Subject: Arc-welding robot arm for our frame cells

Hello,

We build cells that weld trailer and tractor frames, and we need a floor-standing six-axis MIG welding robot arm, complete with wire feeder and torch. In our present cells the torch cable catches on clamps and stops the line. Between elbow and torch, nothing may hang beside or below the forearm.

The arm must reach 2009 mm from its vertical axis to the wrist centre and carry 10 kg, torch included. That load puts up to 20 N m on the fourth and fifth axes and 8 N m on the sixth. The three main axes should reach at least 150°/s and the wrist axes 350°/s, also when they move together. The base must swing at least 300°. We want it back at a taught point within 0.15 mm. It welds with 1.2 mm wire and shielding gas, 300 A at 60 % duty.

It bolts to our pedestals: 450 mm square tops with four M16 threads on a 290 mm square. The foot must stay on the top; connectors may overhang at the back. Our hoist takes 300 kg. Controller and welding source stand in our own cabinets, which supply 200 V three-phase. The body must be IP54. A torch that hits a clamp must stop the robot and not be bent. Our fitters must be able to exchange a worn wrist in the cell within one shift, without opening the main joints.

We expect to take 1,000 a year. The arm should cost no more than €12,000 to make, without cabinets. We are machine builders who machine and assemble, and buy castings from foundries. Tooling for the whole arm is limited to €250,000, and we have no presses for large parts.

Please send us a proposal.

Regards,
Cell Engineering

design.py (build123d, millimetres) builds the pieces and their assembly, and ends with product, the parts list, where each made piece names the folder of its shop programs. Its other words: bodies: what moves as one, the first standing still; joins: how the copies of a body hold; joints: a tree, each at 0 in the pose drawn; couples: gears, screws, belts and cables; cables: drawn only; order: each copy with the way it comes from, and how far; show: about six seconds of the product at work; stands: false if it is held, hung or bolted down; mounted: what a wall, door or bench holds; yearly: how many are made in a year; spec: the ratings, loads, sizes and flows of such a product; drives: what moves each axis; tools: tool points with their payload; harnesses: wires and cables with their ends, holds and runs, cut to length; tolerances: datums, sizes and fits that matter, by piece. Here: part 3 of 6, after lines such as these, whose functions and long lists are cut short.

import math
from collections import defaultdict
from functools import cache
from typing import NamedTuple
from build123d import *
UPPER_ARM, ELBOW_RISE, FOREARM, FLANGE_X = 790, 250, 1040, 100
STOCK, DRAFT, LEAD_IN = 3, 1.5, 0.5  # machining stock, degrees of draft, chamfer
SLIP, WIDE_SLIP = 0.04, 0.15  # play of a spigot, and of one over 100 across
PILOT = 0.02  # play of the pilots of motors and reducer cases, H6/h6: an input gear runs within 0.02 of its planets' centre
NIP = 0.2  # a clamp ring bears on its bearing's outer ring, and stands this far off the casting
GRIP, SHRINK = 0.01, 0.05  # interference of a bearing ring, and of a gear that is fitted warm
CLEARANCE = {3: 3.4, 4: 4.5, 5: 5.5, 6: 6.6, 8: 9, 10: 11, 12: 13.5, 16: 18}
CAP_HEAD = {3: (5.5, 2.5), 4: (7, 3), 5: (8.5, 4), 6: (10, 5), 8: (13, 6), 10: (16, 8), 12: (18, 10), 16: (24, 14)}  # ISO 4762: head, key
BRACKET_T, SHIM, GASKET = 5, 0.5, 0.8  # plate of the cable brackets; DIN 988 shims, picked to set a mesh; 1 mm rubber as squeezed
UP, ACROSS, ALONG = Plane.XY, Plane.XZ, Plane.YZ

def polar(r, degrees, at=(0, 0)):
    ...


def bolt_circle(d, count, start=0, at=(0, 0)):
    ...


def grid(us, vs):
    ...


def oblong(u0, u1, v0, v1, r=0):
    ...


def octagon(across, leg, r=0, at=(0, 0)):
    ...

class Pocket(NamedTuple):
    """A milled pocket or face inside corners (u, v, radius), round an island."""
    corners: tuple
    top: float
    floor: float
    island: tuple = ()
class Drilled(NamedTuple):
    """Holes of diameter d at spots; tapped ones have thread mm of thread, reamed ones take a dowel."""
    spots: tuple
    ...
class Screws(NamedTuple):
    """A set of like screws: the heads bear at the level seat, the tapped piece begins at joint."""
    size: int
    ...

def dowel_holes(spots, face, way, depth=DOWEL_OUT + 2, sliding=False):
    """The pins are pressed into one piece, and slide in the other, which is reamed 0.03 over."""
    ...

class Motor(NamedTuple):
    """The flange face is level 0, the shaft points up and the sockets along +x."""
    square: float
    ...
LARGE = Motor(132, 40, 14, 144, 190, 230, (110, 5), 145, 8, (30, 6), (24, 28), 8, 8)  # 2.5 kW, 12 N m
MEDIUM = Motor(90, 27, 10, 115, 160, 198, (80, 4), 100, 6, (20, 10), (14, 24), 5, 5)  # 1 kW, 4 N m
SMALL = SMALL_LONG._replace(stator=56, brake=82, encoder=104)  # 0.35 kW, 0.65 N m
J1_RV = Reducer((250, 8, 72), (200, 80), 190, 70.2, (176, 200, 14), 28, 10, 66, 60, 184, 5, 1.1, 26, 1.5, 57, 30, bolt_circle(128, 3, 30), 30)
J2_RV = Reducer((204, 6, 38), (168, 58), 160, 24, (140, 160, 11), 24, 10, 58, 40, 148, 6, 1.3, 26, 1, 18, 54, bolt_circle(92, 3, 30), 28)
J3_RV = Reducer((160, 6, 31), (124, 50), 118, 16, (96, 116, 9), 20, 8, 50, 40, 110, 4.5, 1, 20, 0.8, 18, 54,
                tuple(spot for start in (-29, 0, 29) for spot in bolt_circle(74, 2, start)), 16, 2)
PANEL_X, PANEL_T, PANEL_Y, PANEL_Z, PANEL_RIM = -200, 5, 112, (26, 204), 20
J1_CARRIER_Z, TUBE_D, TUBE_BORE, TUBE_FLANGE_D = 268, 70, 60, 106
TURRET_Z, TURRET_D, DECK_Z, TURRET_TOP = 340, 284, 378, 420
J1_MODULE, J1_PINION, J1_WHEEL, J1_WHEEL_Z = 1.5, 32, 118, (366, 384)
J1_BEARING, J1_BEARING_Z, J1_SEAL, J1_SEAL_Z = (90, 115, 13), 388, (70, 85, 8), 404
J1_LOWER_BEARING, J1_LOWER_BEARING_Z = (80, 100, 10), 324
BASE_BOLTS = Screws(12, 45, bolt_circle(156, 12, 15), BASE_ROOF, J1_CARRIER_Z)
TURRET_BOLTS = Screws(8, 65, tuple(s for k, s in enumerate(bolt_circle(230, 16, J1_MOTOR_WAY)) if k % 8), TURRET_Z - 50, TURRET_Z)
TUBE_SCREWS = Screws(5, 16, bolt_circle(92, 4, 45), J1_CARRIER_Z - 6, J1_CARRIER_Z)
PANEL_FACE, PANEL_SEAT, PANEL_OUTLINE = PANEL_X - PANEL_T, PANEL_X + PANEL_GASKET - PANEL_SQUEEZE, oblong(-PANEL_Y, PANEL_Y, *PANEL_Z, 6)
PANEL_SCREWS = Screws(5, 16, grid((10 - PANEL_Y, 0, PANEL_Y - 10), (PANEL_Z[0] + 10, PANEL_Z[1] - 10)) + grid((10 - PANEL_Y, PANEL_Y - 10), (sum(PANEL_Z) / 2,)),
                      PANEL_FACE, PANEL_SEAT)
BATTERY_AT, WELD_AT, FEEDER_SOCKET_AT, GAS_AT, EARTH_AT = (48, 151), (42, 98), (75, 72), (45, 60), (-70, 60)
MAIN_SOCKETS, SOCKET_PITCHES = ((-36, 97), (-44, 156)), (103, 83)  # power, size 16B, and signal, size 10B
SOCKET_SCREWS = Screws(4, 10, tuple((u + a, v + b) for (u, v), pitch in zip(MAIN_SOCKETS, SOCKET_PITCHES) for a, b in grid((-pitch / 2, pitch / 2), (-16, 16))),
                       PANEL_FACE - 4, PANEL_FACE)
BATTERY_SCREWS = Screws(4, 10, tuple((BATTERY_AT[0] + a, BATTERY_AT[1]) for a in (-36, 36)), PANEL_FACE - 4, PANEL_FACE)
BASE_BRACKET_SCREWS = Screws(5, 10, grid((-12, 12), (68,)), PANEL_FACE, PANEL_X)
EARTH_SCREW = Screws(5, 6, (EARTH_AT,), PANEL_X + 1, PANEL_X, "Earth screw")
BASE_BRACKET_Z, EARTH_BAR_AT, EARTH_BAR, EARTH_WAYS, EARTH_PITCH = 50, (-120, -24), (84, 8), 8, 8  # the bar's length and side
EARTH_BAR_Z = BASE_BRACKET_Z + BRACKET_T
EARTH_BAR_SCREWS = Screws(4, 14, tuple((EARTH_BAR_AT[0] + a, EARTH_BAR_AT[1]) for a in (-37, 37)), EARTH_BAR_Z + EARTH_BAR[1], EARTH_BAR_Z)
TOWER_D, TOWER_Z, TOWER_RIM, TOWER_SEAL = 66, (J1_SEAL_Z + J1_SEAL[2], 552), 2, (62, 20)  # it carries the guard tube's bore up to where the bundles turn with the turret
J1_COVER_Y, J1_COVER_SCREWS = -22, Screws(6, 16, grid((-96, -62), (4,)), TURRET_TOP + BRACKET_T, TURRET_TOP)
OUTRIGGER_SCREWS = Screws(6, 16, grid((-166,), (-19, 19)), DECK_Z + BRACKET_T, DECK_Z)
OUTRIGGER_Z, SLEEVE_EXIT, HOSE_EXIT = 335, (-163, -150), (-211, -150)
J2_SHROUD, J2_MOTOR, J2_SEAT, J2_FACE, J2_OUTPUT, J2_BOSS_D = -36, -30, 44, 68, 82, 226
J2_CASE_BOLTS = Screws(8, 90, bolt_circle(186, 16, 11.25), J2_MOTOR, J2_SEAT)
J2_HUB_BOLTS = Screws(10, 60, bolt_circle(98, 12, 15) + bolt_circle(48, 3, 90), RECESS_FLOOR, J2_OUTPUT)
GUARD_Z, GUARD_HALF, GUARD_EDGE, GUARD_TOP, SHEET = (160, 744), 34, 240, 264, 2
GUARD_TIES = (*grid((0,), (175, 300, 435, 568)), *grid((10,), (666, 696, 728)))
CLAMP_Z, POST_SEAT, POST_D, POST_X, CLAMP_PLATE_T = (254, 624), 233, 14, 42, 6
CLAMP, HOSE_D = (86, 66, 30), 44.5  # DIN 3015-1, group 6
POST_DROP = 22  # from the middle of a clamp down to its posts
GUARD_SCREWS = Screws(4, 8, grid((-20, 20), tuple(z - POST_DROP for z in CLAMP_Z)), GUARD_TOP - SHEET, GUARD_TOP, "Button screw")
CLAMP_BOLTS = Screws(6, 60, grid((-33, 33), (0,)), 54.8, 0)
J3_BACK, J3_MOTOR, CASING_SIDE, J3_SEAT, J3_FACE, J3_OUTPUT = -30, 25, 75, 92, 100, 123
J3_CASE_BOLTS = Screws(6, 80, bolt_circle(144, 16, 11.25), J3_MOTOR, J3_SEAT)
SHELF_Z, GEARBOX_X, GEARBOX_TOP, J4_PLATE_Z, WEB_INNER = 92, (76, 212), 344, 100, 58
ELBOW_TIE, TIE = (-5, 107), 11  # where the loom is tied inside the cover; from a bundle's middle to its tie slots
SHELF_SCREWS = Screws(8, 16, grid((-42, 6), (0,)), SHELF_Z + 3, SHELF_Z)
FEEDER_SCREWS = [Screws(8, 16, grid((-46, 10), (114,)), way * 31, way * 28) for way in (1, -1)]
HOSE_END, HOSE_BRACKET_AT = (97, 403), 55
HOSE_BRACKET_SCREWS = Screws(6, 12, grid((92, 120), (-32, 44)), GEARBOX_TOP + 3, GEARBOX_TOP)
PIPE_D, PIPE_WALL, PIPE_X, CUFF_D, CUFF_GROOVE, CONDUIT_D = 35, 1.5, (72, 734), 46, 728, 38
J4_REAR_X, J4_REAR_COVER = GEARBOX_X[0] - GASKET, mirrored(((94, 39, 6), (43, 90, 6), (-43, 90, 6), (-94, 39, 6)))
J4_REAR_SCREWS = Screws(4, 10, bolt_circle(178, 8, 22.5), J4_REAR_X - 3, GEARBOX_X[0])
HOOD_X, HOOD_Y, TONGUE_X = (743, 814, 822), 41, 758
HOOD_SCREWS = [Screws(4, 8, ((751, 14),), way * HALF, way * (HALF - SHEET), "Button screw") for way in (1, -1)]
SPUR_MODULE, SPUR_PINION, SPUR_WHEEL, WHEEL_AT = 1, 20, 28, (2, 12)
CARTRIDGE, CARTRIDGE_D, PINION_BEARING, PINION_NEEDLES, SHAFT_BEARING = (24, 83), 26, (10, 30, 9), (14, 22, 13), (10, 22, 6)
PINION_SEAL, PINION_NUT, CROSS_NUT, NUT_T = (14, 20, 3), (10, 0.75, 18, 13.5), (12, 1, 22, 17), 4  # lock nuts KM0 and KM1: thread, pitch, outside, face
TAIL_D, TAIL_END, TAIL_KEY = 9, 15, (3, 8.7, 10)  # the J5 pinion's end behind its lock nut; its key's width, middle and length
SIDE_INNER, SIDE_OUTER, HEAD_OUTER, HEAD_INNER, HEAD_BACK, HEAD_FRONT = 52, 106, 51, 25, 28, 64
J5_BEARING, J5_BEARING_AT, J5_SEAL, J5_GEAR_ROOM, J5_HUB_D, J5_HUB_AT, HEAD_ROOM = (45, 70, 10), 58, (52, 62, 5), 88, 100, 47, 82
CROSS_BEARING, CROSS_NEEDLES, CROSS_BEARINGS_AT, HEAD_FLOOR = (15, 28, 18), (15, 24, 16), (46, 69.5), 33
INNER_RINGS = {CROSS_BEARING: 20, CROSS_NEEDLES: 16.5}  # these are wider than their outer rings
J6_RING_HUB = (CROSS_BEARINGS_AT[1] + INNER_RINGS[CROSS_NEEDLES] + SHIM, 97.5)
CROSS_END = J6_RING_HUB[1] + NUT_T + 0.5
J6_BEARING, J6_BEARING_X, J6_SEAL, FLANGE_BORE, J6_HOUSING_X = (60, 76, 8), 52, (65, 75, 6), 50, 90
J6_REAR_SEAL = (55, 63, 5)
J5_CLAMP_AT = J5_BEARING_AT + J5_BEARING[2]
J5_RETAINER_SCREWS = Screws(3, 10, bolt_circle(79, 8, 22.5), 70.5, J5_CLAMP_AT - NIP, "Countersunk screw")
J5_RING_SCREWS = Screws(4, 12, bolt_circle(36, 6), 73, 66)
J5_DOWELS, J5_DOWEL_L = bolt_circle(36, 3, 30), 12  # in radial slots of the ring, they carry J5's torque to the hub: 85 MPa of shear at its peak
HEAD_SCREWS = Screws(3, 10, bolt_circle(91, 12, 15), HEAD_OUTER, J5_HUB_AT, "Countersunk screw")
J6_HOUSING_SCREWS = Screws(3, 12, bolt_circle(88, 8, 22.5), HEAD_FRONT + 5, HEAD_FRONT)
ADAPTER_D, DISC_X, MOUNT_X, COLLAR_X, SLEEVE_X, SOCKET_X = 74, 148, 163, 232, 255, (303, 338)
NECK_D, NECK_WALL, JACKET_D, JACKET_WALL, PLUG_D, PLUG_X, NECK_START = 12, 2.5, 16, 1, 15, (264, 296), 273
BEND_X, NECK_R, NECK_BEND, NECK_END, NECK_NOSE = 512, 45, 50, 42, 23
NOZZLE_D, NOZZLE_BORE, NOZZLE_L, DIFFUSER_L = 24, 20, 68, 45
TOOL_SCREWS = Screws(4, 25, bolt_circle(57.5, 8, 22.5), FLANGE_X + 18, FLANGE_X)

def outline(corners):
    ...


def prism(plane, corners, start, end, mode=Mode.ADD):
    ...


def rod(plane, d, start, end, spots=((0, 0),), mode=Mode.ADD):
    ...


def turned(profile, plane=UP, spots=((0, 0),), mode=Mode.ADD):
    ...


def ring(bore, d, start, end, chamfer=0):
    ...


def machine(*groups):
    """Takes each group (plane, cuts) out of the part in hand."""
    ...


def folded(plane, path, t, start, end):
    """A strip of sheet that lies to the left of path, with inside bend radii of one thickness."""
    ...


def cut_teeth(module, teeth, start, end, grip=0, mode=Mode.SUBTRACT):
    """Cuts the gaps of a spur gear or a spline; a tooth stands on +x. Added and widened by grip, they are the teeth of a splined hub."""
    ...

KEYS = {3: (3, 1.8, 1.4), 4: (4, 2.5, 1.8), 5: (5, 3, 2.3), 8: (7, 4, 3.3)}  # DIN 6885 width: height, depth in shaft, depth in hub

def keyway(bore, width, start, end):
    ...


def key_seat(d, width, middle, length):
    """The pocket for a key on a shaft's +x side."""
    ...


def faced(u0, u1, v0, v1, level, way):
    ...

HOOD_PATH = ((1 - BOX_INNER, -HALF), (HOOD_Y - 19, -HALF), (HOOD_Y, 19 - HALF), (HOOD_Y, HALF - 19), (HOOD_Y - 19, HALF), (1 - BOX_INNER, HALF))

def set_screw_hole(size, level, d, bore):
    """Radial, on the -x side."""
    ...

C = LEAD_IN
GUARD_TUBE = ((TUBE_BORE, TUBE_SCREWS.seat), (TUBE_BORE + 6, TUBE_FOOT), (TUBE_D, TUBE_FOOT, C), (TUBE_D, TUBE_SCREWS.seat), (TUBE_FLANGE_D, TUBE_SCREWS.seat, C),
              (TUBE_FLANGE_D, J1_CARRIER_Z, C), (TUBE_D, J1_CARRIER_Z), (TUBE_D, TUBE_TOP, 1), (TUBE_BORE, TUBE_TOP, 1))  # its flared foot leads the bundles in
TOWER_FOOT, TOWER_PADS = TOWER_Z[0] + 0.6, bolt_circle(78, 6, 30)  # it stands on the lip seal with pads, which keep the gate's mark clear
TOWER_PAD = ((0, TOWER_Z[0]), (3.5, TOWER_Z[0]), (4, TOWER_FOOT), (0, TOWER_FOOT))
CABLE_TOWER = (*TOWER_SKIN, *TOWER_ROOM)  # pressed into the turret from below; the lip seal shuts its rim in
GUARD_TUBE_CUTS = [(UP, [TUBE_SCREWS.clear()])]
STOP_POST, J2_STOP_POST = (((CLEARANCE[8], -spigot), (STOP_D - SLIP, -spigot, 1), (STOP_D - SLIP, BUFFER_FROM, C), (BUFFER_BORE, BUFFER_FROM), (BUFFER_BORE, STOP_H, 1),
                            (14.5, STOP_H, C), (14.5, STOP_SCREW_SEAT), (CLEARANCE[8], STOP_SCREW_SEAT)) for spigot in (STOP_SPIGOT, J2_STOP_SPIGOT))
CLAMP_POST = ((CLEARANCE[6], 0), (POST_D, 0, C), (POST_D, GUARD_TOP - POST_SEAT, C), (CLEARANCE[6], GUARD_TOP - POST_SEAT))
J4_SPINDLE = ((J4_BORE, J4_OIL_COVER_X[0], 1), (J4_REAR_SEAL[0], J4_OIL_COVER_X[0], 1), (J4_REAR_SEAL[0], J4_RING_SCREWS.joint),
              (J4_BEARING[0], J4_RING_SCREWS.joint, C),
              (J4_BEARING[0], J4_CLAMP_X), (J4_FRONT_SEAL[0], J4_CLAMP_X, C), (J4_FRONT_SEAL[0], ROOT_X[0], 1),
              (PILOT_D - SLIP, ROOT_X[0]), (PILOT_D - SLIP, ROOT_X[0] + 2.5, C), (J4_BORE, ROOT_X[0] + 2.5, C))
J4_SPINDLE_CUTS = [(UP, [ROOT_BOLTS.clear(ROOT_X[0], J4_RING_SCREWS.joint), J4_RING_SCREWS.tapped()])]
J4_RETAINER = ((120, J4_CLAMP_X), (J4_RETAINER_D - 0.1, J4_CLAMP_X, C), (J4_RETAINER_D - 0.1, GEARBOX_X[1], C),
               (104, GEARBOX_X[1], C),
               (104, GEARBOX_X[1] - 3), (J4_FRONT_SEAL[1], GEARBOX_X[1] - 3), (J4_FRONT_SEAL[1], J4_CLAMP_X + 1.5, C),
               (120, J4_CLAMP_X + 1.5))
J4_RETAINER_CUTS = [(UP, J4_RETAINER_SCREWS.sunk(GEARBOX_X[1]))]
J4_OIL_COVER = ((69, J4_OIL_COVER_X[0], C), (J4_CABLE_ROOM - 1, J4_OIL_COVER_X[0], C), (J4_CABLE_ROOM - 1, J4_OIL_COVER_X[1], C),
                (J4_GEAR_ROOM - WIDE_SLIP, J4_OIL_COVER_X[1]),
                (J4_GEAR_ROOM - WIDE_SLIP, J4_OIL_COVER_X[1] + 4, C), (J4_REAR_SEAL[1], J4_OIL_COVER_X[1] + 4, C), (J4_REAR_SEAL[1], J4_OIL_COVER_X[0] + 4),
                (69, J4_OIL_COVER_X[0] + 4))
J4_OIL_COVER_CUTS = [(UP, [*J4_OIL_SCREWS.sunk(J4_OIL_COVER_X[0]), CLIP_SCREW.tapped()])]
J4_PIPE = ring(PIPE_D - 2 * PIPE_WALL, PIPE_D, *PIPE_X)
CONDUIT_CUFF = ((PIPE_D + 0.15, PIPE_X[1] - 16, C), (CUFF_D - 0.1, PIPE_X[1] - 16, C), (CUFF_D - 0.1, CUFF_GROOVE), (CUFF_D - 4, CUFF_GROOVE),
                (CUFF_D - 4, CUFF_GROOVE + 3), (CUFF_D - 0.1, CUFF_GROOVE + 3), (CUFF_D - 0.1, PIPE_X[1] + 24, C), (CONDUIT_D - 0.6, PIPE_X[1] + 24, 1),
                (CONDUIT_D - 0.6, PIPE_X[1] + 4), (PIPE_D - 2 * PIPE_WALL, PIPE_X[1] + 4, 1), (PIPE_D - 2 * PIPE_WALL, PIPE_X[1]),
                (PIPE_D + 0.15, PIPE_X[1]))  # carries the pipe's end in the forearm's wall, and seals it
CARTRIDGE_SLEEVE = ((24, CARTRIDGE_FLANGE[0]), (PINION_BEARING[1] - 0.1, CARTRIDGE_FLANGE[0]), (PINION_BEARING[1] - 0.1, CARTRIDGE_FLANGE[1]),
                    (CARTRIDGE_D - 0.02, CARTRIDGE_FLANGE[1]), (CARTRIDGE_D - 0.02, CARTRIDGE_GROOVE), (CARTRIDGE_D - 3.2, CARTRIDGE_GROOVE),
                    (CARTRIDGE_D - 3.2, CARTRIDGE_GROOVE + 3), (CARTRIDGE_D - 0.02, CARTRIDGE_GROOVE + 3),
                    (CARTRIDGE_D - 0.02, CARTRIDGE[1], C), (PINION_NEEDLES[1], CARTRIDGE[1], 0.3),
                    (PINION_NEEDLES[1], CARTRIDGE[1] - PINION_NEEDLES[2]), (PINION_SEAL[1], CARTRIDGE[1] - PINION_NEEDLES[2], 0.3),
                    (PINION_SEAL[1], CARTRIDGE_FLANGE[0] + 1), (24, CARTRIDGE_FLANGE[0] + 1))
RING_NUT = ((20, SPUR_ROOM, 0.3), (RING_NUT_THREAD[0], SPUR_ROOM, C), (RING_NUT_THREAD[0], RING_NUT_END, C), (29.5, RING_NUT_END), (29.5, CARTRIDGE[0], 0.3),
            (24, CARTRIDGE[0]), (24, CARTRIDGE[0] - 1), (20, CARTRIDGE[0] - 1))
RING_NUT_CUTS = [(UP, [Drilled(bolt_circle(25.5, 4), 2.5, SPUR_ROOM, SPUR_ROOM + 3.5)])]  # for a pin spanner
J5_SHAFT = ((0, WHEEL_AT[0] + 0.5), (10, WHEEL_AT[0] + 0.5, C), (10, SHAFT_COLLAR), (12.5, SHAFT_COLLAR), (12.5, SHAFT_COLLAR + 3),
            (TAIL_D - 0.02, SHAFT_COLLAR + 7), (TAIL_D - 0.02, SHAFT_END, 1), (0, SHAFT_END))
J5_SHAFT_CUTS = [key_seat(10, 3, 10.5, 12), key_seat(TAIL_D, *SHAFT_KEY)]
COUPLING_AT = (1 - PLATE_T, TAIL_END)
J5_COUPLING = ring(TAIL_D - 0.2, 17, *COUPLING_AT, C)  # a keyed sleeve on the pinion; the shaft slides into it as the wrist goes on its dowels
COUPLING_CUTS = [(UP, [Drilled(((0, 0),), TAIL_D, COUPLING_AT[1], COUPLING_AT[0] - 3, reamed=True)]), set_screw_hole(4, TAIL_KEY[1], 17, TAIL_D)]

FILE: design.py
J5_HUB = ((CROSS_BEARING[1], J5_HUB_AT - 1.5, 0.3), (75, J5_HUB_AT - 1.5), (75, J5_HUB_AT - 4), (HEAD_ROOM - SLIP, J5_HUB_AT - 4, C),
          (HEAD_ROOM - SLIP, J5_HUB_AT), (J5_HUB_D, J5_HUB_AT), (J5_HUB_D, HEAD_OUTER, 0.3), (J5_SEAL[0], HEAD_OUTER),
          (J5_SEAL[0], J5_BEARING_AT, C), (J5_BEARING[0], J5_BEARING_AT), (J5_BEARING[0], J5_RING_SCREWS.joint, C), (24, J5_RING_SCREWS.joint, 0.3),
          (24, CROSS_BEARINGS_AT[0] + CROSS_BEARING[2]), (CROSS_BEARING[1], CROSS_BEARINGS_AT[0] + CROSS_BEARING[2]))
J5_HUB_CUTS = [(UP, [HEAD_SCREWS.clear(), J5_RING_SCREWS.tapped(), dowel_holes(J5_DOWELS, J5_RING_SCREWS.joint, -1, J5_DOWEL_L / 2 + 2)])]
J5_RETAINER = ((63, J5_CLAMP_AT), (J5_GEAR_ROOM - 0.2, J5_CLAMP_AT), (J5_GEAR_ROOM - 0.2, J5_RETAINER_SCREWS.seat, 0.3),
               (63, J5_RETAINER_SCREWS.seat, 0.3))
J5_RETAINER_CUTS = [(UP, [J5_RETAINER_SCREWS.clear()])]
CROSS_HEAD, CROSS_SHOULDER = 36, CROSS_BEARINGS_AT[0] - SHIM
BEVEL_SEAT, FLANGE_SEAT = (20, 18), (58, 55.4)  # each bevel is shrunk on a seat with two flats: diameter, across the flats
SPLINE, SPLINE_AT, SPLINE_GRIP = (0.5, 28), (J6_RING_HUB[0] - 1, J6_RING_HUB[1] - 2), 0.02  # module and teeth; the J6 ring is pressed on its flanks
SPLINE_D = SPLINE[0] * (SPLINE[1] + 2)
CROSS_SHAFT = ((0, HEAD_FLOOR + 0.6), (24, HEAD_FLOOR + 0.6, C), (24, CROSS_HEAD), (BEVEL_SEAT[0], CROSS_HEAD), (BEVEL_SEAT[0], CROSS_SHOULDER, C),
               (CROSS_BEARING[0], CROSS_SHOULDER), (CROSS_BEARING[0], SPLINE_AT[0] - 3), (12.7, SPLINE_AT[0] - 3), (12.7, SPLINE_AT[0]), (SPLINE_D, SPLINE_AT[0]),
               (SPLINE_D, SPLINE_AT[1], C), (CROSS_NUT[0], SPLINE_AT[1]), (CROSS_NUT[0], CROSS_END, C), (0, CROSS_END))
CROSS_SHAFT_CUTS = [(ALONG, [faced(-20, 20, CROSS_HEAD, CROSS_HEAD + 24, way * BEVEL_SEAT[1] / 2, way) for way in (1, -1)])]
CROSS_SPACER = ring(CROSS_BEARING[0] + 0.1, 17.8, CROSS_BEARINGS_AT[0] + INNER_RINGS[CROSS_BEARING], CROSS_BEARINGS_AT[1], 0.2)
FLANGE_SEAT_X, FLANGE_THREAD, FLANGE_NUT_D = (40, 46.5), (J6_BEARING[0], 0.75), 69
THREAD_END, RUN_OUT_D, RUN_OUT_X = J6_BEARING_X - 0.6, 58.8, (J6_BEARING_X + 0.2, J6_BEARING_X + 1.5)  # the groove between thread and ground seat
FLANGE = ((FLANGE_BORE, HEAD_BACK, 1), (J6_REAR_SEAL[0], HEAD_BACK, C), (J6_REAR_SEAL[0], FLANGE_SEAT_X[0]), (FLANGE_SEAT[0], FLANGE_SEAT_X[0], 0.3),
          (FLANGE_SEAT[0], FLANGE_SEAT_X[1]), (FLANGE_THREAD[0], FLANGE_SEAT_X[1], 0.4), (FLANGE_THREAD[0], THREAD_END),
          *((RUN_OUT_D, x) for x in RUN_OUT_X), (J6_BEARING[0], RUN_OUT_X[1]), (J6_BEARING[0], J6_BEARING_X + J6_BEARING[2]),
          (J6_SEAL[0], J6_BEARING_X + J6_BEARING[2]), (J6_SEAL[0], FLANGE_X, C), (FLANGE_BORE, FLANGE_X, C))
TOOL_PIN = polar(28.75, 45)
FLANGE_CUTS = [(UP, [TOOL_SCREWS.tapped(), Drilled((TOOL_PIN,), 4, FLANGE_X, FLANGE_X - 6, reamed=True)]),
               (ALONG, [faced(-24, 24, FLANGE_SEAT_X[1] - 24, FLANGE_SEAT_X[1], way * FLANGE_SEAT[1] / 2, way) for way in (1, -1)])]
FLANGE_NUT_X = (FLANGE_SEAT_X[1] + 0.5, J6_BEARING_X)
FLANGE_NUT = ring(FLANGE_THREAD[0], FLANGE_NUT_D, *FLANGE_NUT_X, 0.3)  # clamps the J6 bearing's inner ring against the flange's shoulder
FLANGE_NUT_CUTS = [(ALONG, [Drilled(((0, sum(FLANGE_NUT_X) / 2),), 2.5, way * FLANGE_NUT_D / 2, way * (FLANGE_NUT_D / 2 - 2.5)) for way in (1, -1)])]
J6_HOUSING = ((71, J6_BEARING_X + J6_BEARING[2]), (J6_BEARING[1] - SLIP, J6_BEARING_X + J6_BEARING[2], 0.3), (J6_BEARING[1] - SLIP, HEAD_FRONT + NIP),
              (95, HEAD_FRONT + NIP), (95, J6_HOUSING_SCREWS.seat, C), (81, J6_HOUSING_SCREWS.seat),
              (81, J6_HOUSING_X, 1), (J6_SEAL[1], J6_HOUSING_X, C), (J6_SEAL[1], J6_HOUSING_X - J6_SEAL[2]), (71, J6_HOUSING_X - J6_SEAL[2]))
J6_HOUSING_CUTS = [(UP, [J6_HOUSING_SCREWS.clear(HEAD_FRONT + NIP, J6_HOUSING_SCREWS.seat)])]

MOUNT_SCREWS = Screws(4, 35, bolt_circle(57.5, 4), MOUNT_X + 10, DISC_X)
COLLAR_SCREWS = Screws(4, 25, bolt_circle(47, 4, 45), SLEEVE_X - 6, COLLAR_X)
BLOCK_X = COLLAR_X + 3, COLLAR_X + 8  # the live block's rim, between the insulating washer and the collar
TORCH_BORE, MOUNT_BORE, BLOCK_D, BLOCK_RIM, SENSOR_WAY, SENSOR_HOLE = 40, 28, 32, 38, 225, 134
TORCH_ADAPTER = ((J6_SEAL[0] + 0.1, J6_HOUSING_X + 2, C), (ADAPTER_D, J6_HOUSING_X + 2, C), (ADAPTER_D, DISC_X, C), (TORCH_BORE + 4, DISC_X, C),
                 (TORCH_BORE + 4, FLANGE_X, 2), (J6_SEAL[0] + 0.1, FLANGE_X))  # the conduit's end turns and slides in its bore
TORCH_ADAPTER_CUTS = [(UP, [*TOOL_SCREWS.sunk(DISC_X)[:-1], MOUNT_SCREWS.tapped(), TOOL_SCREWS.clear(FLANGE_X, TOOL_SCREWS.seat),
                            Drilled((TOOL_PIN,), 4.1, FLANGE_X, FLANGE_X + 6)]),
                      (ALONG.rotated((0, 0, SENSOR_WAY)), [Drilled(((0, SENSOR_HOLE),), 10, ADAPTER_D / 2, TORCH_BORE / 2)])]  # passes the switch's M5 plug
INSULATING_DISC = ((TORCH_BORE, DISC_X - 2), (TORCH_BORE + 3.9, DISC_X - 2, C), (TORCH_BORE + 3.9, DISC_X), (ADAPTER_D, DISC_X, C), (ADAPTER_D, MOUNT_X, 1),
                   (TORCH_BORE, MOUNT_X, C))
INSULATING_DISC_CUTS = [(UP, [MOUNT_SCREWS.clear(MOUNT_X, DISC_X)])]
BUSH_SEAT = MOUNT_SCREWS.seat - 2
INSULATING_BUSH = ((4.2, MOUNT_X + 0.2), (6.4, MOUNT_X + 0.2, 0.3), (6.4, BUSH_SEAT), (9.8, BUSH_SEAT), (9.8, MOUNT_SCREWS.seat + 5), (7.4, MOUNT_SCREWS.seat + 5),
                   (7.4, MOUNT_SCREWS.seat), (4.2, MOUNT_SCREWS.seat))  # keeps a screw's shank and head off the mount
TORCH_COLLAR = ((BLOCK_RIM + 0.2, COLLAR_X + 0.3), (62, COLLAR_X + 0.3, C), (62, COLLAR_X + 10), (58, SLEEVE_X), (BLOCK_D, SLEEVE_X), (BLOCK_D, BLOCK_X[1], C),
                (BLOCK_RIM + 0.2, BLOCK_X[1]))
TORCH_COLLAR_CUTS = [(UP, COLLAR_SCREWS.sunk(SLEEVE_X))]
# Two screws draw the block's slit socket shut on the neck's plug, whose key lies in the slit
SLIT, PLUG_KEY = 3.02, (3, PLUG_X[0] + 5, 6)
NECK_SCREWS = Screws(4, 14, grid((11.3,), (PLUG_X[1] - 16, PLUG_X[1] - 6)), 6, -SLIT / 2)
TORCH_SLEEVE = ((BLOCK_D, SLEEVE_X, C), (56, SLEEVE_X, C), (56, SLEEVE_X + 28), (48, SOCKET_X[0], 3), (19, SOCKET_X[0], C), (19, PLUG_X[1] + 0.5),
                (BLOCK_D, PLUG_X[1] + 0.5))
TORCH_SLEEVE_CUTS = [set_screw_hole(5, SLEEVE_X + 14, 56, BLOCK_D), (ACROSS, [Drilled(NECK_SCREWS.spots, 8, 28, 4)])]
INSULATING_WASHER = ((24, COLLAR_X - 16), (MOUNT_BORE - 0.1, COLLAR_X - 16, C), (MOUNT_BORE - 0.1, COLLAR_X), (BLOCK_RIM, COLLAR_X), (BLOCK_RIM, BLOCK_X[0]),
                     (24, BLOCK_X[0], C))
CABLE_THREAD, CABLE_NOSE, CABLE_END_L = (14, 1, 8), (12, 17), 35  # the torch cable's ends: thread, pitch and length; sealing nose; body


def cable_socket(face, way):
    """The thread that carries the current, and the bore that the cable end's O-ring seals the gas in."""
    d, pitch, length = CABLE_THREAD
    return UP, [Drilled(((0, 0),), d, face, face + way * (length + 4), length + 2, pitch), Drilled(((0, 0),), CABLE_NOSE[0], face, face + way * (CABLE_NOSE[1] + 1))]


POWER_BLOCK = ((7.5, BLOCK_X[0]), (BLOCK_RIM, BLOCK_X[0], C), (BLOCK_RIM, BLOCK_X[1]), (BLOCK_D - 0.1, BLOCK_X[1]), (BLOCK_D - 0.1, PLUG_X[1], C),
               (PLUG_D, PLUG_X[1], C), (PLUG_D, PLUG_X[0]), (13, PLUG_X[0]), (13, PLUG_X[0] - 1.2), (7.5, PLUG_X[0] - 1.2))
POWER_BLOCK_CUTS = [cable_socket(BLOCK_X[0], 1), (ACROSS, [*NECK_SCREWS.sunk(BLOCK_D / 2)[:-1], NECK_SCREWS.clear(floor=0), NECK_SCREWS.tapped(11)]),
                    (ALONG, [Pocket(oblong(-SLIT / 2, SLIT / 2, PLUG_X[0] + 1, PLUG_X[1] + 4, 1.4), BLOCK_D / 2, PLUG_D / 2 - 1)])]
NECK_BORE = NECK_D - 2 * NECK_WALL
NECK_PLUG = ((NECK_BORE, PLUG_X[0]), (PLUG_D - 0.02, PLUG_X[0], 0.3), (PLUG_D - 0.02, PLUG_X[1]), (NECK_D + 0.1, PLUG_X[1], 0.3), (NECK_D + 0.1, NECK_START),
             (NECK_BORE, NECK_START))
NECK_PLUG_CUTS = [key_seat(PLUG_D, *PLUG_KEY)]
NECK_FERRULE = ((JACKET_D + 0.1, SOCKET_X[0] + 0.3, C), (28, SOCKET_X[0] + 0.3, C), (28, SOCKET_X[1], 2), (JACKET_D + 0.1, SOCKET_X[1], C))
BUSH_L, NOZZLE_SEAT = 14, 3
DIFFUSER = ((5, BUSH_L), (15, BUSH_L, 0.3), (15, 30, 1), (11, 30), (11, DIFFUSER_L, C), (5, DIFFUSER_L))
DIFFUSER_CUTS = [(UP, [Drilled(((0, 0),), 6, DIFFUSER_L, DIFFUSER_L - 12, 9, 1), Drilled(((0, 0),), NECK_D, BUSH_L, NECK_NOSE + 3.5, NECK_NOSE + 1.5 - BUSH_L, 1),
                       Drilled(((0, 0),), 6, BUSH_L, 34)]),
                 (ALONG, [Drilled(((0, 32),), 3, 5.5, -5.5)])]
NOZZLE_BUSH = ((NECK_D + 0.1, 0), (23, 0, C), (23, NOZZLE_SEAT), (17.8, NOZZLE_SEAT), (17.8, NOZZLE_SEAT + 2), (NOZZLE_BORE, NOZZLE_SEAT + 2),
               (NOZZLE_BORE, BUSH_L, 1), (NECK_D + 0.1, BUSH_L, 0.3))  # the diffuser clamps it against the jacket's end
NOZZLE = ((18.5, NOZZLE_SEAT), (NOZZLE_D, NOZZLE_SEAT, C), (NOZZLE_D, NOZZLE_L - 22), (18, NOZZLE_L), (15, NOZZLE_L), (15, NOZZLE_L - 12),
          (18.5, NOZZLE_L - 24))
NOZZLE_CUTS = [(UP, [Drilled(((0, 0),), NOZZLE_BORE, NOZZLE_SEAT, 26, BUSH_L, 1.5)])]


def make_turned(profile, cuts=()):
    with BuildPart() as piece:
        turned(profile)
        machine(*cuts)
    return piece.part


@cache
def make_stop_post():
    with BuildPart() as post:
        turned(STOP_POST)
    return post.part


@cache
def make_j2_stop_post():
    with BuildPart() as post:
        turned(J2_STOP_POST)
    return post.part


@cache
def make_guard_tube():
    with BuildPart() as tube:
        turned(GUARD_TUBE)
        machine(*GUARD_TUBE_CUTS)
    return tube.part


@cache
def make_cable_tower():
    with BuildPart() as tower:
        turned(CABLE_TOWER)
        turned(TOWER_PAD, UP, TOWER_PADS)
    return tower.part


@cache
def make_j4_spindle():
    with BuildPart() as spindle:
        turned(J4_SPINDLE)
        machine(*J4_SPINDLE_CUTS)
    return spindle.part


@cache
def make_j4_retainer():
    with BuildPart() as retainer:
        turned(J4_RETAINER)
        machine(*J4_RETAINER_CUTS)
    return retainer.part


@cache
def make_pinion_cartridge():
    with BuildPart() as cartridge:
        turned(CARTRIDGE_SLEEVE)
    return cartridge.part


@cache
def make_cartridge_nut():
    with BuildPart() as nut:
        turned(RING_NUT)
        machine(*RING_NUT_CUTS)
    return nut.part


@cache
def make_j4_pipe():
    with BuildPart() as pipe:
        turned(J4_PIPE)
    return pipe.part


@cache
def make_conduit_cuff():
    with BuildPart() as cuff:
        turned(CONDUIT_CUFF)
    return cuff.part


@cache
def make_j4_oil_cover():
    with BuildPart() as cover:
        turned(J4_OIL_COVER)
        machine(*J4_OIL_COVER_CUTS)
    return cover.part


@cache
def make_j5_retainer():
    with BuildPart() as retainer:
        turned(J5_RETAINER)
        machine(*J5_RETAINER_CUTS)
    return retainer.part


@cache
def make_flange():
    with BuildPart() as flange:
        turned(FLANGE)
        machine(*FLANGE_CUTS)
    return flange.part


@cache
def make_flange_nut():
    with BuildPart() as nut:
        turned(FLANGE_NUT)
        machine(*FLANGE_NUT_CUTS)
    return nut.part


@cache
def make_j6_housing():
    with BuildPart() as housing:
        turned(J6_HOUSING)
        machine(*J6_HOUSING_CUTS)
    return housing.part


@cache
def make_cross_shaft():
    with BuildPart() as shaft:
        turned(CROSS_SHAFT)
        machine(*CROSS_SHAFT_CUTS)
        cut_teeth(*SPLINE, *SPLINE_AT)
    return shaft.part


@cache
def make_j5_hub():
    with BuildPart() as hub:
        turned(J5_HUB)
        machine(*J5_HUB_CUTS)
    return hub.part


@cache
def make_cross_spacer():
    with BuildPart() as spacer:
        turned(CROSS_SPACER)
    return spacer.part


@cache
def make_clamp_post():
    with BuildPart() as post:
        turned(CLAMP_POST)
    return post.part


@cache
def make_torch_adapter():
    with BuildPart() as adapter:
        turned(TORCH_ADAPTER)
        machine(*TORCH_ADAPTER_CUTS)
    return adapter.part


@cache
def make_insulating_disc():
    with BuildPart() as disc:
        turned(INSULATING_DISC)
        machine(*INSULATING_DISC_CUTS)
    return disc.part


@cache
def make_insulating_washer():
    with BuildPart() as washer:
        turned(INSULATING_WASHER)
    return washer.part


@cache
def make_insulating_bush():
    with BuildPart() as bush:
        turned(INSULATING_BUSH)
    return bush.part


@cache
def make_neck_plug():
    with BuildPart() as plug:
        turned(NECK_PLUG)
        machine(*NECK_PLUG_CUTS)
    return plug.part


@cache
def make_neck_ferrule():
    with BuildPart() as ferrule:
        turned(NECK_FERRULE)
    return ferrule.part


@cache
def make_power_block():
    with BuildPart() as block:
        turned(POWER_BLOCK)
        machine(*POWER_BLOCK_CUTS)
    return block.part


@cache
def make_torch_collar():
    with BuildPart() as collar:
        turned(TORCH_COLLAR)
        machine(*TORCH_COLLAR_CUTS)
    return collar.part


@cache
def make_torch_sleeve():
    with BuildPart() as sleeve:
        turned(TORCH_SLEEVE)
        machine(*TORCH_SLEEVE_CUTS)
    return sleeve.part


@cache
def make_gas_diffuser():
    with BuildPart() as diffuser:
        turned(DIFFUSER)
        machine(*DIFFUSER_CUTS)
    return diffuser.part


@cache
def make_nozzle_bush():
    with BuildPart() as bush:
        turned(NOZZLE_BUSH)
    return bush.part


@cache
def make_gas_nozzle():
    with BuildPart() as nozzle:
        turned(NOZZLE)
        machine(*NOZZLE_CUTS)
    return nozzle.part


def make_j5_drive_shaft():
    with BuildPart() as shaft:
        turned(J5_SHAFT)
        machine(*J5_SHAFT_CUTS)
    return shaft.part


def make_j5_coupling():
    with BuildPart() as sleeve:
        turned(J5_COUPLING)
        machine(*COUPLING_CUTS)
        keyway(TAIL_D, TAIL_KEY[0], *COUPLING_AT)
    return sleeve.part


NECK_TIP = Pos(0, -NECK_R, BEND_X) * Rot(NECK_BEND, 0, 0) * Pos(0, NECK_R, NECK_END)


def neck_tube(d, bore, start, beyond=0):
    """A tube along the neck, from the level start to beyond the jacket's end."""
    with BuildPart() as tube:
        with BuildLine(ALONG) as path:
            straight = Line((0, start), (0, BEND_X))
            bend = JernArc(straight @ 1, straight % 1, NECK_R, NECK_BEND)
            Line(bend @ 1, bend @ 1 + (bend % 1) * (NECK_END + beyond))
        with BuildSketch(UP.offset(start)) as section:
            Circle(d / 2)
            Circle(bore / 2, mode=Mode.SUBTRACT)
        sweep(section.sketch, path.line)
    return tube.part


def make_torch_neck():
    return neck_tube(NECK_D, NECK_BORE, NECK_START, NECK_NOSE)


def make_neck_insulation():
    return neck_tube(JACKET_D - 2 * JACKET_WALL, NECK_D, PLUG_X[1])


def make_neck_jacket():
    return neck_tube(JACKET_D, JACKET_D - 2 * JACKET_WALL, SOCKET_X[0] + 1)


# ================================================================ gears
CENTRE_TEETH = (J1_CARRIER_Z + J1_RV.length + 1, J1_CARRIER_Z + J1_RV.length + 12)
CENTRE_TIP, WHEEL_TIP = J1_RV.module * (J1_RV.sun + 2), J1_MODULE * (J1_WHEEL + 2)
CENTRE_GEAR = ((TUBE_D + 2, J1_LOWER_BEARING_Z, C), (J1_LOWER_BEARING[0], J1_LOWER_BEARING_Z, C), (J1_LOWER_BEARING[0], CENTRE_TEETH[0] - 1),
               (81.5, CENTRE_TEETH[0] - 1), (81.5, CENTRE_TEETH[0]),
               (CENTRE_TIP, CENTRE_TEETH[0]), (CENTRE_TIP, CENTRE_TEETH[1]), (81, CENTRE_TEETH[1]), (81, J1_WHEEL_Z[0]), (WHEEL_TIP, J1_WHEEL_Z[0]),
               (WHEEL_TIP, J1_WHEEL_Z[1]),
               (96, J1_WHEEL_Z[1]), (96, J1_BEARING_Z), (J1_BEARING[0], J1_BEARING_Z), (J1_BEARING[0], J1_BEARING_Z + J1_BEARING[2], C),
               (TUBE_D + 2, J1_BEARING_Z + J1_BEARING[2], C))


def make_j1_centre_gear():
    with BuildPart() as gear:
        turned(CENTRE_GEAR)
        cut_teeth(J1_RV.module, J1_RV.sun, *CENTRE_TEETH)
        cut_teeth(J1_MODULE, J1_WHEEL, *J1_WHEEL_Z)
    return gear.part


class InputGear(NamedTuple):
    """A pinion with a socket for the motor's shaft, drawn on by a bolt through its middle; levels as on the motor."""
    motor: Motor
    module: float
    teeth: int
    face: tuple
    sleeve: float
    bolt_length: int

    @property
    def socket(self):
        return self.motor.collar[1], self.motor.shaft[1] + 1

    @property
    def bolt(self):
        return Screws(self.motor.end_screw, self.bolt_length, ((0, 0),), self.face[1], self.motor.shaft[1])

    @property
    def profile(self):
        (mouth, floor), bore, hole = self.socket, self.motor.shaft[0], CLEARANCE[self.motor.end_screw]
        tip, neck = self.module * (self.teeth + 2), self.module * (self.teeth - 3)
        waist = ((self.sleeve, floor + 4, C), (neck, floor + 4), (neck, self.face[0])) if neck < self.sleeve else ((self.sleeve, self.face[0]),)
        return (bore, mouth, C), (self.sleeve, mouth, C), *waist, (tip, self.face[0]), (tip, self.face[1]), (hole, self.face[1]), (hole, floor), (bore, floor)


J1_INPUT = InputGear(LARGE, J1_MODULE, J1_PINION, (35, 55), 40, 40)
J2_INPUT = InputGear(LARGE, J2_RV.module, J2_RV.sun, (43.5, 53.5), 40, 40)
J3_INPUT = InputGear(MEDIUM, J3_RV.module, J3_RV.sun, (38, 47.5), 26, 35)


def make_input_gear(gear):
    with BuildPart() as pinion:
        turned(gear.profile)
        keyway(gear.motor.shaft[0], gear.motor.key, gear.socket[0], gear.socket[1] - 1)
        cut_teeth(gear.module, gear.teeth, *gear.face)
    return pinion.part


def make_j3_input_gear():
    return make_input_gear(J3_INPUT)


def make_j2_input_gear():
    return make_input_gear(J2_INPUT)


def make_j1_pinion():
    return make_input_gear(J1_INPUT)


PINION_FACE = (SMALL.collar[1], SMALL.shaft[1] + 0.5)
MOTOR_PINION = ring(SMALL.shaft[0], SPUR_MODULE * (SPUR_PINION + 2), *PINION_FACE)
SPUR_GEAR = ((10, WHEEL_AT[0]), (SPUR_MODULE * (SPUR_WHEEL + 2), WHEEL_AT[0]), (SPUR_MODULE * (SPUR_WHEEL + 2), WHEEL_AT[1]), (18, WHEEL_AT[1]),
             (18, CARTRIDGE[0], 1.5), (10, CARTRIDGE[0]))
SPUR_GEAR_CUTS = [set_screw_hole(4, 15, 18, 10)]


def make_motor_pinion():
    with BuildPart() as pinion:
        turned(MOTOR_PINION)
        keyway(SMALL.shaft[0], SMALL.key, *PINION_FACE)
        cut_teeth(SPUR_MODULE, SPUR_PINION, *PINION_FACE)
    return pinion.part


def make_spur_wheel():
    with BuildPart() as wheel:
        turned(SPUR_GEAR)
        keyway(10, 3, WHEEL_AT[0], CARTRIDGE[0])
        machine(*SPUR_GEAR_CUTS)
        cut_teeth(SPUR_MODULE, SPUR_WHEEL, *WHEEL_AT)
    return wheel.part


# ================================================================ sheet metal
def tie_slots(plane, start, end, spots, along_v=True):
    """A pair of slots for a cable tie at each spot."""
    a, b = (2.5, 4) if along_v else (4, 2.5)
    for u, v in sorted({(u + side, v) if along_v else (u, v + side) for u, v in spots for side in (-TIE, TIE)}):
        prism(plane, oblong(u - a, u + a, v - b, v + b, 1.5), start, end, Mode.SUBTRACT)


def pierce(plane, screws, start, end, tapped=False):
    rod(plane, screws.size if tapped else CLEARANCE[screws.size], start, end, screws.spots, Mode.SUBTRACT)


def make_connector_panel():
    with BuildPart() as panel:
        prism(ALONG, PANEL_OUTLINE, PANEL_FACE, PANEL_X)
        for (u, v), pitch in zip(MAIN_SOCKETS, SOCKET_PITCHES):
            prism(ALONG, oblong(u + 8.5 - pitch / 2, u - 8.5 + pitch / 2, v - 18, v + 18, 3), PANEL_FACE, PANEL_X, Mode.SUBTRACT)
        for d, spot in ((24, WELD_AT), (20, FEEDER_SOCKET_AT), (14, GAS_AT), (16, BATTERY_AT)):
            rod(ALONG, d, PANEL_FACE, PANEL_X, (spot,), Mode.SUBTRACT)
        for screws, tapped in ((PANEL_SCREWS, False), (BASE_BRACKET_SCREWS, False), (SOCKET_SCREWS, True), (BATTERY_SCREWS, True), (EARTH_SCREW, True)):
            pierce(ALONG, screws, PANEL_FACE, PANEL_X, tapped)
    return panel.part


BASE_TIE_Z, J1_TIE_Z, J1_ROOF = 140, 570, 690  # J1's twist is spread over the 430 between the ties
J1_TIES = grid((-TIE, TIE, -160), (J1_TIE_Z,))

WELD_BUNDLE, MOTOR_BUNDLE = ((-TIE, J1_COVER_Y + 11), 22), ((TIE, J1_COVER_Y + 10), 17)  # where each leaves the cable tower, and its size


def make_base_bracket():
    with BuildPart() as bracket:
        folded(ACROSS, ((PANEL_X, 77), (PANEL_X, BASE_BRACKET_Z), (16, BASE_BRACKET_Z), (16, BASE_TIE_Z + 14)), BRACKET_T, -30, 30)
        pierce(UP, EARTH_BAR_SCREWS, BASE_BRACKET_Z, EARTH_BAR_Z, True)
        pierce(ALONG, BASE_BRACKET_SCREWS, PANEL_X, PANEL_X + BRACKET_T, True)
        tie_slots(ALONG, 5, 20, grid((-TIE, TIE), (BASE_TIE_Z,)))
    return bracket.part


def make_j1_cable_cover():
    with BuildPart() as cover:
        folded(ALONG, ((24, J1_ROOF), (J1_COVER_Y - BRACKET_T, J1_ROOF), (J1_COVER_Y - BRACKET_T, TURRET_TOP), (18, TURRET_TOP)), BRACKET_T, -185, 30)
        prism(ACROSS, ((-122, 410, 0), (-40, 410, 0), (-40, TOWER_Z[1] + 5, 8), (30, TOWER_Z[1] + 5, 4), (30, J1_ROOF + 10, 0), (-130, J1_ROOF + 10, 0),
                       (-130, J1_ROOF - 20, 0), (-185, J1_TIE_Z + 45, 8), (-185, J1_TIE_Z - 20, 8), (-122, J1_TIE_Z - 50, 0)), -40, 40, Mode.INTERSECT)
        pierce(UP, J1_COVER_SCREWS, TURRET_TOP, TURRET_TOP + BRACKET_T)
        rod(UP, 12, J1_ROOF - 10, J1_ROOF + BRACKET_T, J1_COVER_SCREWS.spots, Mode.SUBTRACT)
        tie_slots(ACROSS, 15, 30, J1_TIES)
    return cover.part


def make_outrigger():
    with BuildPart() as plate:
        folded(ALONG, ((SLEEVE_EXIT[1] - 14, OUTRIGGER_Z), (-90, OUTRIGGER_Z), (-47, DECK_Z), (28, DECK_Z)), BRACKET_T, -230, -144)
        pierce(UP, OUTRIGGER_SCREWS, DECK_Z, DECK_Z + BRACKET_T)
        tie_slots(UP, OUTRIGGER_Z, OUTRIGGER_Z + BRACKET_T, (SLEEVE_EXIT, HOSE_EXIT))
    return plate.part


def make_cable_guard():
    with BuildPart() as guard:
        folded(UP, ((-GUARD_HALF, -GUARD_EDGE), (-GUARD_HALF, -GUARD_TOP), (GUARD_HALF, -GUARD_TOP), (GUARD_HALF, -GUARD_EDGE)), SHEET, *GUARD_Z)
        for end, way in zip(GUARD_Z, (-1, 1)):
            prism(ALONG, ((1 - GUARD_EDGE, end - way * 30, 0), (9 - GUARD_TOP, end + way, 0), (1 - GUARD_EDGE, end + way, 0)), -50, 50, Mode.SUBTRACT)
        pierce(ACROSS, GUARD_SCREWS, GUARD_TOP - SHEET, GUARD_TOP)
        tie_slots(ACROSS, GUARD_TOP - SHEET, GUARD_TOP, GUARD_TIES)
    return guard.part


PLATE_THREADS = CLAMP_BOLTS, GUARD_SCREWS._replace(spots=tuple((x, -POST_DROP) for x, _ in GUARD_SCREWS.spots[::2]), seat=SHEET, joint=0)


def make_clamp_plate():
    with BuildPart() as plate:
        prism(UP, oblong(-POST_X - 9, POST_X + 9, -POST_DROP - 9, CLAMP[2] / 2, 6), -CLAMP_PLATE_T, 0)
        rod(UP, CLEARANCE[6], -CLAMP_PLATE_T, 0, grid((-POST_X, POST_X), (-POST_DROP,)), Mode.SUBTRACT)
        for screws in PLATE_THREADS:
            pierce(UP, screws, -CLAMP_PLATE_T, 0, True)
    return plate.part


def make_j4_rear_cover():
    with BuildPart() as cover:
        prism(UP, J4_REAR_COVER, J4_REAR_SCREWS.seat, J4_REAR_X)
        rod(UP, PIPE_D + 3, J4_REAR_SCREWS.seat, J4_REAR_X, mode=Mode.SUBTRACT)
        pierce(UP, J4_REAR_SCREWS, J4_REAR_SCREWS.seat, J4_REAR_X)
    return cover.part


def make_conduit_hood():
    start, short, long = HOOD_X
    with BuildPart() as hood:
        folded(ALONG, HOOD_PATH, SHEET, start, long)
        prism(UP, ((long, -20, 0), (long + 5, -20, 0), (long + 5, 50, 0), (short, 50, 0), (short, 18, 0)), -60, 60, Mode.SUBTRACT)
        pierce(UP, HOOD_SCREWS[0], -60, 60)
    return hood.part


def make_hose_bracket():
    with BuildPart() as bracket:
        folded(ALONG, ((-HOSE_BRACKET_AT, HOSE_END[1] + 37), (-HOSE_BRACKET_AT, GEARBOX_TOP), (56, GEARBOX_TOP)), 3, HOSE_END[0] - 36, HOSE_END[0] + 36)
        rod(ACROSS, 50, 0, HOSE_BRACKET_AT, (HOSE_END,), Mode.SUBTRACT)
        pierce(UP, HOSE_BRACKET_SCREWS, GEARBOX_TOP, GEARBOX_TOP + 3)
    return bracket.part


def make_feeder_bracket():
    with BuildPart() as bracket:
        folded(ALONG, ((-31, 126), (-31, SHELF_Z), (31, SHELF_Z), (31, 126)), 3, -58, 22)
        pierce(UP, SHELF_SCREWS, SHELF_Z, SHELF_Z + 3)
        pierce(ACROSS, FEEDER_SCREWS[0], -31, 31)
    return bracket.part


# ================================================================ bought parts
WASHERS = {"End screw": "wide washer", "Earth screw": "toothed lock washer"}


def hexagon(across):
    return tuple((*spot, 0) for spot in bolt_circle(across / math.cos(math.radians(30)), 6))


@cache
def make_screw(kind, size, length):
    head, key = CAP_HEAD[size]
    shank = [(0, -length), (size, -length, 0.12 * size)]
    top, key, crown = {
        "Screw": (size, key, [(size, 0), (head, 0), (head, size, 0.1 * size)]),
        "End screw": (size + 1, key, [(size, 0), (3 * size + 1, 0), (3 * size + 1, 1), (head, 1), (head, size + 1, 0.1 * size)]),
        "Button screw": (0.55 * size, 0.625 * size, [(size, 0), (1.9 * size, 0), (1.9 * size, 0.1 * size), (1.5 * size, 0.38 * size),
                                                     (0.9 * size, 0.55 * size)]),
        "Countersunk screw": (0, 0.66 * size, [(size, -0.62 * size), (2.24 * size, 0)]),
        "Set screw": (0, size / 2, [(size, 0)])}["End screw" if kind in WASHERS else kind]
    with BuildPart() as screw:
        turned([*shank, *crown, (0, top)])
        prism(UP, hexagon(key), top, top - size / 2, Mode.SUBTRACT)
    return screw.part


@cache
def make_plug():
    with BuildPart() as plug:
        turned(ring(0, 10, -8, 0, 0.5))
        prism(UP, hexagon(5), 0, -4, Mode.SUBTRACT)
    return plug.part


@cache
def make_sight_glass():
    with BuildPart() as glass:
        turned(((0, -6), (16, -6, 0.5), (16, 0), (20, 0), (20, 2, 0.5), (13, 2), (13, 0.5), (0, 0.5)))
    return glass.part


@cache
def make_key(width, length):
    with BuildPart() as key:
        prism(ALONG, oblong(-width / 2, width / 2, -length / 2, length / 2, width / 2 - 0.01), 0, KEYS[width][0])
    return key.part


@cache
def make_o_ring(bore, cord):
    with BuildPart() as o_ring:
        Torus((bore + cord) / 2, cord / 2)
    return o_ring.part


@cache
def make_lip_seal(size):
    bore, d, width = size
    with BuildPart() as seal:
        turned(((bore + 1, 0), (d, 0, 0.3), (d, width), (d - 2.4, width), (d - 2.4, 1.5), (bore + 3.2, 1.5), (bore + 2.6, width - 0.5), (bore, width - 0.5),
                (bore, width - 1.5)))
    return seal.part


FITS = {J1_BEARING: (0.02, -0.02), J1_LOWER_BEARING: (-0.02, 0), PINION_BEARING: (GRIP, -0.01),
        CROSS_NEEDLES: (-0.01, GRIP)}  # interference of inner and outer ring; under 0 it slides


@cache
def make_bearing_ring(size, outer):
    # The rolling elements are drawn as a band on the outer ring
    bore, d, width = size
    inner_grip, outer_grip = FITS.get(size, (GRIP, GRIP))
    race, rim = bore + 0.32 * (d - bore), d - 0.3 * (d - bore)
    with BuildPart() as bearing:
        turned((*ring(rim, d + outer_grip, 0, width, 0.3), (rim, 0.85 * width), (race + 0.06, 0.85 * width), (race + 0.06, 0.15 * width),
                (rim, 0.15 * width)) if outer else ring(bore - inner_grip, race, 0, INNER_RINGS.get(size, width), 0.3))
        if not outer and size == J1_BEARING:  # the shoulders of its groove, by which the balls keep the sliding outer ring in place
            for start in (0, 0.85 * width + 0.05):
                turned(ring(race - 1, race + 3, start, start + 0.15 * width - 0.05))
        if outer and size == SHAFT_BEARING:
            turned(ring(d - 1, d + 3, width - 1.5, width))
    return bearing.part


@cache
def make_needle_bearing():
    # The needles are drawn as a band in the ring
    bore, d, width = PINION_NEEDLES
    with BuildPart() as bearing:
        turned((*ring(bore + 2, d + GRIP, 0, width, 0.3), (bore + 2, width - 2), (bore + SLIP, width - 2), (bore + SLIP, 2), (bore + 2, 2)))
    return bearing.part


def face_seal(motor):
    """The O-ring in the motor's flange: bore and cord."""
    return (motor.spigot[0] + 4, 2) if motor.square > 100 else (motor.spigot[0] + 2, 1.5)


def o_ring_groove(size, level, way):
    bore, cord = size
    turned(ring(bore - 0.35 * cord, bore + 2.35 * cord, level, level - way * 0.8 * cord), mode=Mode.SUBTRACT)


def sockets(motor):
    """Mouths of the power and the encoder socket, and their diameters."""
    out = motor.square / 2 + (14 if motor.square > 60 else 3)
    return ((out, 0, -(motor.stator + motor.brake) / 2),
            26 if motor.square > 60 else 16), ((out, 0, -(motor.brake + motor.encoder) / 2), 19 if motor.square > 60 else 15)


@cache
def make_motor_stator(motor):
    with BuildPart() as stator:
        prism(UP, octagon(motor.square, 3.5 if motor.square < 60 else motor.square // 11), -motor.flange, 0)
        prism(UP, octagon(motor.square, motor.corner), -motor.stator, -motor.flange)
        turned(((0, 0), (motor.spigot[0] - PILOT, 0), (motor.spigot[0] - PILOT, motor.spigot[1], LEAD_IN), (0, motor.spigot[1])))
        rod(UP, motor.collar[0] + 0.06, -motor.stator, motor.spigot[1], mode=Mode.SUBTRACT)
        rod(UP, motor.square * 0.55 + 1, motor.flange - motor.stator, -motor.flange, mode=Mode.SUBTRACT)
        rod(UP, CLEARANCE[motor.bolt], -motor.flange, 0, bolt_circle(motor.circle, 4, 45), Mode.SUBTRACT)
        o_ring_groove(face_seal(motor), 0, 1)
    return stator.part


def motor_key(motor):
    """Middle and length of the key on the motor's shaft."""
    return (motor.collar[1] + motor.shaft[1]) / 2, 2 * int((motor.shaft[1] - motor.collar[1]) / 2 - 1)


@cache
def make_motor_rotor(motor):
    with BuildPart() as rotor:
        turned(((0, -motor.brake - 8), (motor.collar[0], -motor.brake - 8), motor.collar, (motor.shaft[0] - 0.02, motor.collar[1]),
                (motor.shaft[0] - 0.02, motor.shaft[1], LEAD_IN), (0, motor.shaft[1])))
        rod(UP, motor.square * 0.55, motor.flange + 0.3 - motor.stator, -motor.flange - 0.3)  # magnets
        rod(UP, motor.square * 0.7, -motor.stator - 8, -motor.stator - 4)  # brake disc
        rod(UP, motor.square * 0.4, -motor.brake - 8, -motor.brake - 6)  # code disc
        machine(key_seat(motor.shaft[0], motor.key, *motor_key(motor)))
        rod(UP, motor.end_screw, motor.shaft[1] - 3 * motor.end_screw, motor.shaft[1], mode=Mode.SUBTRACT)
    return rotor.part


@cache
def make_motor_brake(motor):
    (out, _, level), d = sockets(motor)[0]
    with BuildPart() as brake:
        prism(UP, octagon(motor.square - 1, motor.corner), -motor.brake, -motor.stator)
        rod(ALONG, d, 0, out, ((0, level),))
        rod(UP, motor.collar[0] + 1, -motor.brake, -motor.stator, mode=Mode.SUBTRACT)
        rod(UP, motor.square * 0.7 + 2, -motor.stator - 8.3, -motor.stator - 3.7, mode=Mode.SUBTRACT)
    return brake.part


@cache
def make_motor_encoder(motor):
    (out, _, level), d = sockets(motor)[1]
    with BuildPart() as encoder:
        loft([UP.offset(z) * outline(octagon(motor.square * f, motor.corner * f))
              for z, f in ((-motor.brake, 0.98), (level + 4, 0.96), (level, 0.72), (3 - motor.encoder, 0.68), (-motor.encoder, 0.62))], ruled=True)
        rod(ALONG, d, 0, out, ((0, level),))
        rod(UP, motor.square * 0.5, -motor.brake - 14, -motor.brake, mode=Mode.SUBTRACT)
    return encoder.part


def from_output(screws, output, way):
    """A set of screws in a reducer's own levels."""
    return screws._replace(spots=tuple((u, way * v) for u, v in screws.spots), seat=way * (screws.seat - output), joint=way * (screws.joint - output))


CASE_THREADS = {J1_RV: [], J2_RV: [from_output(J2_CASE_BOLTS, J2_OUTPUT, -1)], J3_RV: [from_output(J3_CASE_BOLTS, J3_OUTPUT, -1)]}
CARRIER_THREADS = {J1_RV: [from_output(s, J1_CARRIER_Z, 1) for s in (BASE_BOLTS, TUBE_SCREWS)], J2_RV: [from_output(J2_HUB_BOLTS, J2_OUTPUT, -1)], J3_RV: []}
OUTPUT_SEALS = {J1_RV: (74, 2), J2_RV: (28, 2), J3_RV: (100, 2)}  # O-rings in the carriers' faces
JOURNAL = 14


def thread_holes(sets):
    for screws in sets:
        rod(UP, screws.size, screws.joint, screws.joint - screws.way * screws.thread, screws.spots, Mode.SUBTRACT)


def main_bearings(rv):
    return rv.flange - 1 - rv.bearing[2], rv.back + 1


def case_seal(rv):
    return rv.nose[0] + 2, 2


def make_reducer_case(rv):
    with BuildPart() as case:
        turned(((rv.bearing[0] + 0.4, rv.case[1]), (rv.case[0] - PILOT, rv.case[1], 1), (rv.case[0] - PILOT, rv.case[2], LEAD_IN),
                (rv.nose[0] - PILOT, rv.case[2]), (rv.nose[0] - PILOT, rv.nose[1], LEAD_IN),
                (rv.pin_circle + 0.4, rv.nose[1]), (rv.pin_circle + 0.4, rv.flange - 1), (rv.bearing[0] + 0.4, rv.flange - 1)))
        for level in main_bearings(rv):
            rod(UP, rv.bearing[1], level, level + rv.bearing[2], mode=Mode.SUBTRACT)
        rod(UP, rv.pin_d, rv.flange, rv.back, bolt_circle(rv.pin_circle, rv.pins))
        o_ring_groove(case_seal(rv), rv.case[2], 1)
        thread_holes(CASE_THREADS[rv])
        if rv is J1_RV:
            machine((UP, from_output(TURRET_BOLTS, J1_CARRIER_Z, 1).sunk(rv.case[1])))
    return case.part
